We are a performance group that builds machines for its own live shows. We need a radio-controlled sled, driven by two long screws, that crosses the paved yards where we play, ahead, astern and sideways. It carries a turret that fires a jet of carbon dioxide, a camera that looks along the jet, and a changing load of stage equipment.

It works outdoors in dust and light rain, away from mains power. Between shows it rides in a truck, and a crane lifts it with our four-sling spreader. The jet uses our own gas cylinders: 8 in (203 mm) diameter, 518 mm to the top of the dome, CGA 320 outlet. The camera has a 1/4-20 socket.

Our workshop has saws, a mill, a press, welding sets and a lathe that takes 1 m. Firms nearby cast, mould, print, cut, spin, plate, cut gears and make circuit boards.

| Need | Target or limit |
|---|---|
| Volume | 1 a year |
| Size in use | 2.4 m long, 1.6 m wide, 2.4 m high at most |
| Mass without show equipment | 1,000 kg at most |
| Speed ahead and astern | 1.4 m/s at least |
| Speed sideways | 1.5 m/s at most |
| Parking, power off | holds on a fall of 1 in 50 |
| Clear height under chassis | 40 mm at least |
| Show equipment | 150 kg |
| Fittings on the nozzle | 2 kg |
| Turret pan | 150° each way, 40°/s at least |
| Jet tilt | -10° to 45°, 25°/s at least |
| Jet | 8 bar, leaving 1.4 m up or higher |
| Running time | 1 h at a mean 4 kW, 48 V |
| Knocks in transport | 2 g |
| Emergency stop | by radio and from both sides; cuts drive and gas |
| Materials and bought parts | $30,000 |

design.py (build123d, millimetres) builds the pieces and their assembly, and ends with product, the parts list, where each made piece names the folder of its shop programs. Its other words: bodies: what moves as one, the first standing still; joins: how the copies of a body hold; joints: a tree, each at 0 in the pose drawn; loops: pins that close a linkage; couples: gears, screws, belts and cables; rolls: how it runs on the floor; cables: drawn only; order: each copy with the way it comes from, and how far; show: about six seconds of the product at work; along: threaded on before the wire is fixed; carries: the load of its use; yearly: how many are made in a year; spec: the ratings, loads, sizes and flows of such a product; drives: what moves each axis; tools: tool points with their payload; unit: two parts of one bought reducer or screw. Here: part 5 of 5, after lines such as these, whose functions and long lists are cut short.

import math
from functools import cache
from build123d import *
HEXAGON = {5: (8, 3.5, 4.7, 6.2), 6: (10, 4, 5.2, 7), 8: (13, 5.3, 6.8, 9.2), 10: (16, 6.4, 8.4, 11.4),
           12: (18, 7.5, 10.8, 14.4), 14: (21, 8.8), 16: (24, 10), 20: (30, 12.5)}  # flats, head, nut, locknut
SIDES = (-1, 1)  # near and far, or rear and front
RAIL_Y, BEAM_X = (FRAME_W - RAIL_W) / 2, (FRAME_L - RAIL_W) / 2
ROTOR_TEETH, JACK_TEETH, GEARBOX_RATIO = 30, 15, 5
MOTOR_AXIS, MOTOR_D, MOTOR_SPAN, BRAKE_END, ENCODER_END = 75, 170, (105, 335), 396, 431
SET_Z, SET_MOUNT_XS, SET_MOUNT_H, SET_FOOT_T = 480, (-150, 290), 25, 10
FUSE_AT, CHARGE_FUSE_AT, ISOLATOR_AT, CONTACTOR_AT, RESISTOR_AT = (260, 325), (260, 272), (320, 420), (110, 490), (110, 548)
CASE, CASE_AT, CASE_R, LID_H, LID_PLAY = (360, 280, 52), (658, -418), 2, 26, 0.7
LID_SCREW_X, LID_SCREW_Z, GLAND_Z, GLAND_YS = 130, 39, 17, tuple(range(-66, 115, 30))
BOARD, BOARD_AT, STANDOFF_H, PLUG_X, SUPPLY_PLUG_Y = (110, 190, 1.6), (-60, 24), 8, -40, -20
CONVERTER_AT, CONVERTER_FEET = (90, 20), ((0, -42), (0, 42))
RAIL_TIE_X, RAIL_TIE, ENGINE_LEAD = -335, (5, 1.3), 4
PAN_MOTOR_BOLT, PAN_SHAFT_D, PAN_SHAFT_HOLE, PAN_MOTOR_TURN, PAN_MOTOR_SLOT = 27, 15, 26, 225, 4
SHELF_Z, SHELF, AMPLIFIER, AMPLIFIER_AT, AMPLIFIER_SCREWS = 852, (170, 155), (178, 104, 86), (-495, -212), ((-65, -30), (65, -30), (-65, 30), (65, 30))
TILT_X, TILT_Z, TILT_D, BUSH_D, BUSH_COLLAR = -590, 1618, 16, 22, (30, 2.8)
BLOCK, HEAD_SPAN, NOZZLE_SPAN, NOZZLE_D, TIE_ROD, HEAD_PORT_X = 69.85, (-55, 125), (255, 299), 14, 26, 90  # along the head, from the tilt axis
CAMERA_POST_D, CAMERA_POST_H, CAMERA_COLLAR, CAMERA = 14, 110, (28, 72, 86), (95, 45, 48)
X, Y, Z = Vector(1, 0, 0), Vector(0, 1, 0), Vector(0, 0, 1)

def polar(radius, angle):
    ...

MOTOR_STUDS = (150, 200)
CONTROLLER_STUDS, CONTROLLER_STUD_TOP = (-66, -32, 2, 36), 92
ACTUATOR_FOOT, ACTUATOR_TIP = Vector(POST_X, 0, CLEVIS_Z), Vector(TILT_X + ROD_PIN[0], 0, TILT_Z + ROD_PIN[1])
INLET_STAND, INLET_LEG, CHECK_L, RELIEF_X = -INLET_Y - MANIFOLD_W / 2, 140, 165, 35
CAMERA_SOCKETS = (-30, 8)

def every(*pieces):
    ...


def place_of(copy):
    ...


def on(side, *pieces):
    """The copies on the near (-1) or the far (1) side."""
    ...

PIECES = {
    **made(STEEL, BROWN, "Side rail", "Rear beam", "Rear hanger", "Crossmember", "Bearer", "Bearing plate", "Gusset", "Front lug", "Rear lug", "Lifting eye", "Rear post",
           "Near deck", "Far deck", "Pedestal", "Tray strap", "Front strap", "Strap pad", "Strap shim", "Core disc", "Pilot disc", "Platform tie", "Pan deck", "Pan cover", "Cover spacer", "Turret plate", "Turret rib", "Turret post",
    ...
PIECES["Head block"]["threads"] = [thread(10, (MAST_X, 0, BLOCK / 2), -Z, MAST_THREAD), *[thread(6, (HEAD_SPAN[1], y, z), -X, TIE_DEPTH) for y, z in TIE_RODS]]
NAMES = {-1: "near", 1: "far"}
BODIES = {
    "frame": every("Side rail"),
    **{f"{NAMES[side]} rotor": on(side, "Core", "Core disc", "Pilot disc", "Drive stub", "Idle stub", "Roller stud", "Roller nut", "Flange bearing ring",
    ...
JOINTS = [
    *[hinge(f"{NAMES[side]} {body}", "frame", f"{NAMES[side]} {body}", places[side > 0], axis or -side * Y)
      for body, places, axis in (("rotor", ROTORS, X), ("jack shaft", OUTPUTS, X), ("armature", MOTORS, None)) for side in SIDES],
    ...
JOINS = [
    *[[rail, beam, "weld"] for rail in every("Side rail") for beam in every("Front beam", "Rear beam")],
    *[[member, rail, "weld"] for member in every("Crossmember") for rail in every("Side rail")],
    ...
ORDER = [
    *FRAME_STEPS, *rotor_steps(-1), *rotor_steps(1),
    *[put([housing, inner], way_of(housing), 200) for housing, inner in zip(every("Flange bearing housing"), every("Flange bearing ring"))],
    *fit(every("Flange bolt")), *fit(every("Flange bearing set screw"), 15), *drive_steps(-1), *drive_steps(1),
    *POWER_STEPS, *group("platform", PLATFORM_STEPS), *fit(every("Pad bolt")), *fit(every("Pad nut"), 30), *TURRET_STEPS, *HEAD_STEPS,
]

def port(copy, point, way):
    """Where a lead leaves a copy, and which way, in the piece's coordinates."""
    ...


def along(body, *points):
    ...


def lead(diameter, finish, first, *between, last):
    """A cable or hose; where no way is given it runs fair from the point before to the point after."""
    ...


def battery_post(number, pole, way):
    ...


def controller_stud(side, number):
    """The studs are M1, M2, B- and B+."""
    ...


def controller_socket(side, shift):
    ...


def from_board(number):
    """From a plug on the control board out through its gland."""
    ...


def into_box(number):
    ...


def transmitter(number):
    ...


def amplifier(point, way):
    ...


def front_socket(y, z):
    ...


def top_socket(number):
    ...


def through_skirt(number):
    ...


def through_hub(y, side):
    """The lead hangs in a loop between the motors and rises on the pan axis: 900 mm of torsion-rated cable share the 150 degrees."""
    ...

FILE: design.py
def to_converter(shift):
    """One of the two 48 V wires that share gland 4 and pass over the board."""
    ends = [port("Case gland-4", (0, shift, z), -Z) for z in (24, -8)]
    return *ends, port("Converter-1", (-28, ends[0][1].Y - CASE_AT[1] - CONVERTER_AT[1], 15), -X)


RED, BLACK, WHITE, PALE, GREY = "#9c2a22 rubber", "black rubber", "#dcd8cc rubber", "#d6bc80 rubber", "#8c9484 rubber"
MAIN_LEAD, CHARGE_LEAD, FEED_LEAD, CONTROL_LEAD, SUPPLY_LEAD, SIGNAL_LEAD = 13, 9, 4, 3, 8, 5  # 50, 25, 2.5, 1 and 2 x 2.5 mm2, screened multicore
PAN_MOTOR_END = Vector(polar(26, PAN_MOTOR_TURN - 90)) + Vector(polar(214, PAN_MOTOR_TURN)) - Z * 46

# Supply rails
#   48 V, 230 A and 700 A for seconds: four batteries in series, through the 400 A fuse, isolator and contactor to both controllers, in 50 mm2.
#     The 220 ohm resistor across the contactor charges the controllers once the isolator is on (0.26 A at most); the board waits 15 s before it arms.
#     The generating set (104 A) feeds the isolator's load side through its own breaker, a 25 mm2 lead and the 125 A charge fuse.
#   24 V for the turret, 15 A and 20 A for seconds, up to 33 V while charging: the dynamotor, fed from the isolator through its own 20 A fuse,
#     its return on the generator's minus; through the turret relay with its 20 A fuse, in 2.5 mm2.
#   24 V regulated, 3 A: the converter in the case, fed from the isolator through the 5 A control fuse; for the board, the receiver and the coils (0.8 A).
#   12 V, 0.5 A: an outlet of the turret amplifier, for camera and transmitter. 5 V, 0.1 A: the regulator on the control board.
# Loads and inputs
#   Each rotor motor (115 A, 350 A peak): its controller, by two 50 mm2 leads; brake and encoder: that controller's socket, by a lead each.
#   Each controller's key, throttle, direction and enable: the control board, by a signal lead through gland 5 or 7.
#   The turret amplifier takes 13.4 A with both axes at their rated torque and the valve open, and 19.7 A at their peak.
#   Pan motor (6.7 A), its potentiometer and two limit switches: amplifier channel 1, by the pan lead down the hub.
#   Tilt actuator (6 A, limit switches inside) and tilt potentiometer: amplifier channel 2, by a lead each. Gas valve: its valve output.
# Camera: two pale leads to the amplifier, a coaxial lead goes on to the antenna.
#   Engine: it starts and runs only while the board's engine relay shuts its two-wire input, by the pale lead along the near rail.
#   Stop loop: the receiver's stop contact, both mushroom buttons and the isolator's auxiliary contact lie in series, in the red multicore.
#     It feeds the contactor's coil, the turret relay, the engine relay and both controllers' key inputs. Opening it cuts the motors twice over,
#     sets the brakes, shuts the gas valve and stops the engine. The board arms again only on a reset by radio, and only if the contactor's
#     auxiliary contact shows that it has opened.
# The boots on the 48 V studs and most of the ties that hold the leads to frame and turret are not drawn
CABLES = [
    # 48 V
    *[lead(MAIN_LEAD, BLACK, battery_post(k, 1, X), last=battery_post(k + 1, -1, -X)) for k in (1, 2, 3)],
    lead(MAIN_LEAD, RED, battery_post(4, 1, Y), *along("frame", (740, 150, 330), (630, 295, 415), (500, 330, 482)), last=port("Main fuse-1", (39, 0, 39), X)),
    lead(MAIN_LEAD, RED, port("Main fuse-1", (-39, 0, 39), -X), *along("frame", (190, 337, 496), (178, 366, 500), (190, 394, 504), (228, 407, 506)), last=port("Isolator switch-1", (-44, -14, 50), -X)),
    lead(MAIN_LEAD, RED, port("Isolator switch-1", (-44, 14, 50), -X), last=port("Main contactor-1", (26, 0, 79), X)),
    lead(MAIN_LEAD, RED, port("Main contactor-1", (-18, 0, 88), Z), *along("frame", (55, 450, 660), (-10, 375, 712)), last=controller_stud(1, 3)),
    lead(MAIN_LEAD, RED, port("Main contactor-1", (-26, 0, 79), -X), *along("frame", (20, 470, 520), (-60, 410, 490), (-150, 385, 488), (-260, 340, 488),
                                                                            (-315, 180, 488), (-315, -100, 488), (-262, -330, 490), (-165, -375, 530), (-130, -385, 630), (-70, -385, 690), (5, -350, 705)), last=controller_stud(-1, 3)),
    *[lead(MAIN_LEAD, BLACK, battery_post(1, -1, side * Y), *along("frame", (-478, side * 130, 330), (-360, side * 215, 450), (-220, side * 235, 610), (-110, side * 255, 700), (-35, side * 288, 716)),
           last=controller_stud(side, 2)) for side in SIDES],
    lead(CHARGE_LEAD, RED, port("Generator-1", (325, 32, SET_Z + 150), Y), *along("frame", (310, 150, 612), (294, 245, 570)), last=port("Charge fuse-1", (31, 0, 48), Z)),
    lead(MAIN_LEAD, RED, port("Charge fuse-1", (-39, 0, 39), -X), *along("frame", (160, 295, 515), (142, 380, 575), (130, 455, 605)), last=port("Main contactor-1", (18, 0, 88), Z)),
    *[lead(CONTROL_LEAD, RED, port("Main contactor-1", (18 * side, 8, 79), Y), *along("frame", (RESISTOR_AT[0] + 26 * side, RESISTOR_AT[1] - 8, 515)), last=port("Precharge resistor-1", (26 * side, 0, 20), Z))
      for side in SIDES],
    lead(CHARGE_LEAD, BLACK, port("Generator-1", (325, -32, SET_Z + 150), -Y), *along("frame", (260, -170, 640), (70, -230, 655)),
         last=port("Motor controller-1", (CONTROLLER_STUDS[2], 86, 16), Y - Z)),
    # rotor motors, brakes and encoders
    *[lead(MAIN_LEAD, BLACK, port(*on(side, "Motor stator"), (MOTOR_D / 2 + 22, 0, z), X), *along("frame", *[(x, side * y, z) for x, y, z in way]), last=controller_stud(side, k))
      for side, ways in ((-1, (((-290, 365, 600), (-190, 350, 670), (-110, 333, 700)), ((-290, 315, 620), (-110, 300, 715)))), (1, (((-280, 372, 640), (-100, 368, 700), (20, 345, 722)), ((-260, 310, 670), (-30, 295, 725)))))
      for k, (z, way) in enumerate(zip(MOTOR_STUDS, ways))],
    *[lead(SIGNAL_LEAD, GREY, port(*on(side, piece), point, X), *along("frame", (-330, side * y, 570), (-200, side * (y + 70), 640), (-5 - side * 55, side * (y + 130), 680)),
           last=controller_socket(side, shift))
      for side in SIDES for piece, point, y, shift in (("Motor brake", (87, 0, BRAKE_END - 16), 143, -1), ("Motor encoder", (42, 0, ENCODER_END - 14), 117, 0))],
    # 24 V and control
    lead(FEED_LEAD, RED, port("Isolator switch-1", (-36, 14, 58), Z), *along("frame", (325, 462, 580)), last=port("Dynamotor fuse-1", (0, 15, 32), Z)),
    lead(FEED_LEAD, RED, port("Dynamotor fuse-1", (0, -15, 32), Z), *along("frame", (400, 350, 570), (460, 250, 600)), last=port("Dynamotor-1", (25, 22, 138), Y)),
    lead(FEED_LEAD, BLACK, port("Dynamotor-1", (3, 0, 138), -X), *along("frame", (420, 70, 620)), last=port("Generator-1", (353, -15, SET_Z + 158), X)),
    lead(SIGNAL_LEAD, BLACK, *from_board(1), *along("frame", (370, -488, 480)), last=port("Radio receiver-1", (96, 36, 45), X)),
    lead(SIGNAL_LEAD, BLACK, *from_board(2), *along("frame", (300, -442, 466), (150, -412, 500), (95, -412, 610), (92, -417, 760), (75, -442, 830)), last=port("Turret plug-1", (-4, 0, 58), Z)),
    lead(SUPPLY_LEAD, BLACK, port("Dynamotor-1", (25, -22, 138), -Y), *along("frame", (500, 20, 540), (500, -90, 484), (450, -200, 487), (375, -280, 495)), last=port("Turret relay-1", (25, 0, 38), X)),
    lead(SUPPLY_LEAD, WHITE, port("Turret relay-1", (-25, 0, 38), -X), *along("frame", (195, -325, 496), (145, -385, 525), (95, -398, 610), (92, -403, 760), (75, -428, 830)),
         last=port("Turret plug-1", (4, 0, 58), Z)),
    lead(ENGINE_LEAD, PALE, *from_board(3), *along("frame", (330, -458, 461), (120, -462, 459), (62, -510, 459), (40, -570, 459), (5, -585, 459), (-45, -585, 453), (-180, -585, 452), (RAIL_TIE_X, -RAIL_Y, 452),
                                                   (-470, -590, 452), (-560, -586, 453), (-585, -545, 452), (-585, -450, 430), (-520, -290, 440), (-380, -170, 510), (-280, -110, 530)),
         last=port("Engine-1", (-216, -95, SET_Z + 45), -X)),
    lead(SIGNAL_LEAD, BLACK, *from_board(5), *along("frame", (300, -360, 470), (170, -330, 560), (135, -324, 640), (105, -324, 672)), last=controller_socket(-1, 1)),
    lead(SIGNAL_LEAD, BLACK, *from_board(7), *along("frame", (425, -275, 468), (436, -150, 455), (438, 0, 455), (408, 130, 468), (330, 225, 470), (150, 235, 500), (-60, 240, 600), (-100, 280, 680)),
         last=controller_socket(1, 1)),
    lead(SIGNAL_LEAD, RED, *from_board(6), *along("frame", (370, -330, 466)), last=port("Turret relay-1", (25, -16, 14), X)),
    lead(SIGNAL_LEAD, RED, port("Turret relay-1", (-25, 16, 14), -X), *along("frame", (140, -272, 462), (-125, -270, 463), (-178, -340, 475)), last=port("Stop station-1", (0, 34, 24), Y)),
    lead(SIGNAL_LEAD, RED, port("Stop station-1", (-20, 34, 24), Y), *along("frame", (-250, -300, 476), (-278, -120, 457), (-278, 120, 457), (-250, 300, 476)), last=port("Stop station-2", (-20, -34, 24), -Y)),
    lead(SIGNAL_LEAD, RED, port("Stop station-2", (34, 14, 24), X), *along("frame", (-30, 490, 465)), last=port("Main contactor-1", (-35, 18, 30), -X)),
    lead(SIGNAL_LEAD, RED, port("Main contactor-1", (35, 18, 30), X), *along("frame", (215, 495, 470), (255, 455, 470)), last=port("Isolator switch-1", (-27, 16, 18), -X)),
    lead(FEED_LEAD, RED, port("Dynamotor fuse-1", (5, 15, 26), X), last=port("Control fuse-1", (-5, 15, 26), -X)),
    *[lead(CONTROL_LEAD, finish, *start, *along("frame", (512 + shift, 20, 520), (510 + shift, -100, 470), (462 + shift, -215, 474), (408 + shift, -300, 480), (405 + shift, -375, 482)),
           *to_converter(shift)[:2], last=to_converter(shift)[2])
      for finish, shift, start in ((RED, 1.6, [port("Control fuse-1", (0, -15, 32), Z), *along("frame", (440, 365, 535), (545, 270, 520), (575, 130, 520))]),
                                   (BLACK, -1.6, [port("Generator-1", (353, -25, SET_Z + 146), X), *along("frame", (440, 10, 600))]))],
    lead(SIGNAL_LEAD, BLACK, port("Control board-1", (-PLUG_X, SUPPLY_PLUG_Y, GLAND_Z - STANDOFF_H), X), last=port("Converter-1", (-28, BOARD_AT[1] + SUPPLY_PLUG_Y - CONVERTER_AT[1], 15), -X)),
    # turret
    lead(10, BLACK, port("Turret plug-1", (0, 0, -50), -Z), *along("frame", (-135, -352, 815), (-140, -295, 780), (-150, -258, 718), (-260, -230, 700), (-430, -205, 680), (-440, -140, 615), (-400, -55, 570)),
         *through_hub(-12, 1), through_skirt(1), *along("turret", (-391, -122, 897), (-317, -154, 892), (-305, -195, 886), (-330, -231, 882)), last=front_socket(-1, -1)),
    lead(8, BLACK, port("Pan gearmotor-1", PAN_MOTOR_END, polar(1, PAN_MOTOR_TURN)), *along("frame", (-490, -140, 680), (-535, -70, 670), (-572, -5, 600)),
         *through_hub(12, -1), through_skirt(0), *along("turret", (-545, -125, 905)), last=amplifier((-55, AMPLIFIER[1] / 2, 50), Y)),
    lead(4, BLACK, port("Pan potentiometer-1", (0, -14, -95), -Y), *along("frame", (-330, -70, 628), (-420, -125, 625)), last=port("Pan gearmotor-1", PAN_MOTOR_END + Vector(4, 4, -25), -Z)),
    *[lead(4, BLACK, port(switch, (0, 0, -85), -Z), *along("frame", (-600, place_of(switch).position.Y - 20, 660), (-500, -165 + 10 * k, 655)),
           last=port("Pan gearmotor-1", PAN_MOTOR_END + Vector(10 - 20 * k, 20 * k - 10, -12), polar(1, PAN_MOTOR_TURN))) for k, switch in enumerate(every("Limit switch"))],
    lead(4, BLACK, port("Earth bolt-1", (0, 0, HEXAGON[6][1]), Z), *along("turret", (-250, -150, 850), (-340, -185, 865)), last=front_socket(1, -1)),
    lead(6, BLACK, port("Tilt actuator-1", (0, -21, 109), -Y), *along("turret", (-305, -82, 1325), (-285, -80, 1200), (-290, -95, 1080), (-325, -190, 960)), last=front_socket(-1, 1)),
    lead(6, BLACK, port("Tilt potentiometer-1", (0, -19, 12), -Y), *along("turret", (-560, -85, 1520), (-470, -95, 1420), (-420, -82, 1320), (-382, -135, 1235), (-372, -160, 1144), (-385, -165, 1055)), last=top_socket(2)),
    lead(5, BLACK, port("Solenoid valve-1", (-19, 40, 48), -X), *along("head", (-440, 100, 1640)), *along("turret", (-345, 150, 1590), (-345, 160, 1480), (-410, 95, 1420), (-398, 15, 1355), (-352, -56, 1296), (-315, -68, 1205), (-310, -95, 1100), (-385, -140, 1005)),
         last=top_socket(3)),
    # mast: the long loops leave slack for the tilt
    lead(6, PALE, port("Camera-1", (CAMERA_SOCKETS[0], -CAMERA[1] / 2 - 14, CAMERA[2] / 2), -Y), *along("head", (-758, -69, 2048)),
         *along("turret", (-853, -60, 1478), (-815, -60, 1405), (-748, -60, 1339), (-651, -70, 1302), (-560, -85, 1296), (-545, -148, 1238), (-560, -175, 1171), (-582, -205, 1060)),
         last=top_socket(0)),
    lead(6, PALE, port("Camera-1", (CAMERA_SOCKETS[1], -CAMERA[1] / 2 - 14, CAMERA[2] / 2), -Y), *along("head", (-717, -69, 2048)),
         *along("turret", (-805, -72, 1500), (-795, -72, 1380), (-745, -72, 1295), (-665, -80, 1262), (-575, -135, 1268), (-520, -180, 1200), (-525, -192, 1130), (-560, -192, 1030)),
         last=top_socket(1)),
    lead(6.5, GREY, front_socket(1, 1), *along("turret", (-335, -150, 960), (-298, -70, 1118), (-325, -38, 1240), (-420, -64, 1345), (-560, -72, 1420), (-677, -48, 1380), (-799, -48, 1291), (-923, -48, 1229),
                                               (-990, -48, 1255), (-1010, -48, 1330), (-924, -48, 1467)), *along("head", (-680, -20, 1765)), *into_box(1), last=transmitter(1)),
    lead(3, PALE, port("Antenna-1", (0, 0, -38), -Z), *along("head", (-662, -8, 1860)), *into_box(2), last=transmitter(2)),
    # gas: regulator to tank, tank to head
    lead(10, BLACK, port("Lever valve-1", (0, 0, -112), -Z), *along("turret", (-218, 193, 1194), (-265, 170, 1256), (-240, 150, 1420), (-150, 80, 1500), (-95, 5, 1502), (-120, -52, 1502)),
         last=port("Check valve-1", (0, 0, CHECK_L), Z)),
    lead(16, BLACK, port("Outlet elbow-1", (40, 0, 30), X), *along("turret", (-630, 72, 1384), (-570, 180, 1430)), *along("head", (-510, 205, 1570)), last=port("Solenoid valve-1", (0, 0, 100), Z)),
]

ROTOR_DRIVE = {"rated": 143, "peak": 430, "speed": 1800, "brake": True}  # 15.9 N m at the motor, threefold for seconds, through 10:1 at 90%
PAN_DRIVE = {"rated": 60, "peak": 90, "speed": 45, "brake": True}  # 0.52 N m through 288:1 at 42%, peak at 10 A; no brake, the worm locks itself
TILT_DRIVE = {"rated": 60, "peak": 90, "speed": 29, "brake": True}

product = {
    "name": "Radio-controlled screw-propelled performance robot",
    "yearly": 1,
    "pieces": PIECES,
    "bodies": BODIES,
    "joins": JOINS,
    "joints": JOINTS,
    "loops": [{"between": ["actuator rod", "head"], "at": list(ACTUATOR_TIP), "axis": list(Y)}],
    "couples": [
        *[{"follows": f"{NAMES[side]} jack shaft", "drive": f"{NAMES[side]} rotor", "between": on(side, "Jack sprocket", "Rotor sprocket"), "belt": on(side, "Drive chain")[0]}
          for side in SIDES],
        *[{"follows": f"{NAMES[side]} armature", "drive": f"{NAMES[side]} jack shaft", "ratio": GEARBOX_RATIO, "between": on(side, "Motor armature", "Gearbox output"), "unit": True}
          for side in SIDES],
        {"follows": "pan pinion", "drive": "pan", "between": ["Pan pinion-1", "Pan sprocket-1"], "belt": "Pan chain-1"},
    ],
    "drives": [
        *[{"joint": f"{NAMES[side]} rotor", "by": on(side, "Motor stator", "Motor armature"), **ROTOR_DRIVE} for side in SIDES],
        {"joint": "pan", "by": ["Pan gearmotor-1", "Pan gearmotor output-1"], **PAN_DRIVE},
        {"joint": "tilt", "by": ["Tilt actuator-1", "Tilt actuator rod-1"], **TILT_DRIVE},
    ],
    # Turning against each other the screws drive it lengthwise, 322 mm a turn. Turning together they roll it sideways, where the free rollers give little grip:
    # the board holds that to a walking pace, and on a cross slope it is parked on chocks. It changes heading only by skidding. Only the sideways roll is listed
    "rolls": {"along": list(Y), "wheels": [[f"{NAMES[side]} rotor", *on(side, "Roller")] for side in SIDES]},
    "tools": [{"on": "Nozzle block-1", "at": [TILT_X + NOZZLE_SPAN[1], 0, TILT_Z], "payload_kg": 2}],  # nozzle fittings, an estimate
    "carries": [{"on": every("Platform beam"), "newtons": 1500}],  # show equipment, an estimate
    "cables": CABLES,
    "order": ORDER,
    "show": [
        {"move": {"roll": -500, "pan": -40, "tilt": 25}, "seconds": 1.5},
        {"move": {"roll": 500, "pan": 55, "tilt": 45}, "seconds": 3.5},
        {"move": {"roll": 0, "pan": 0, "tilt": 0}, "seconds": 2.5},
    ],
    "spec": {
        "grams": 900000,
        "volts": 48, "watts": 4000, "run_hours": 1, "use": "vehicle, outdoor",  # the mean draw in a show, an estimate; both motors together give 10 kW
        "flows": [
            {"of": "carbon dioxide", "bar": 8, "in": list(port("Check valve-1", (0, 0, CHECK_L - 5), Z)[1]), "out": list(port("Outlet elbow-1", (35, 0, 30), X)[1]), "bore": 6},
            {"of": "carbon dioxide", "bar": 8, "in": list(port("Solenoid valve-1", (0, 0, 95), Z)[1]), "out": [TILT_X + NOZZLE_SPAN[1] - 5, 0, TILT_Z], "bore": 10},
        ],
    },
}
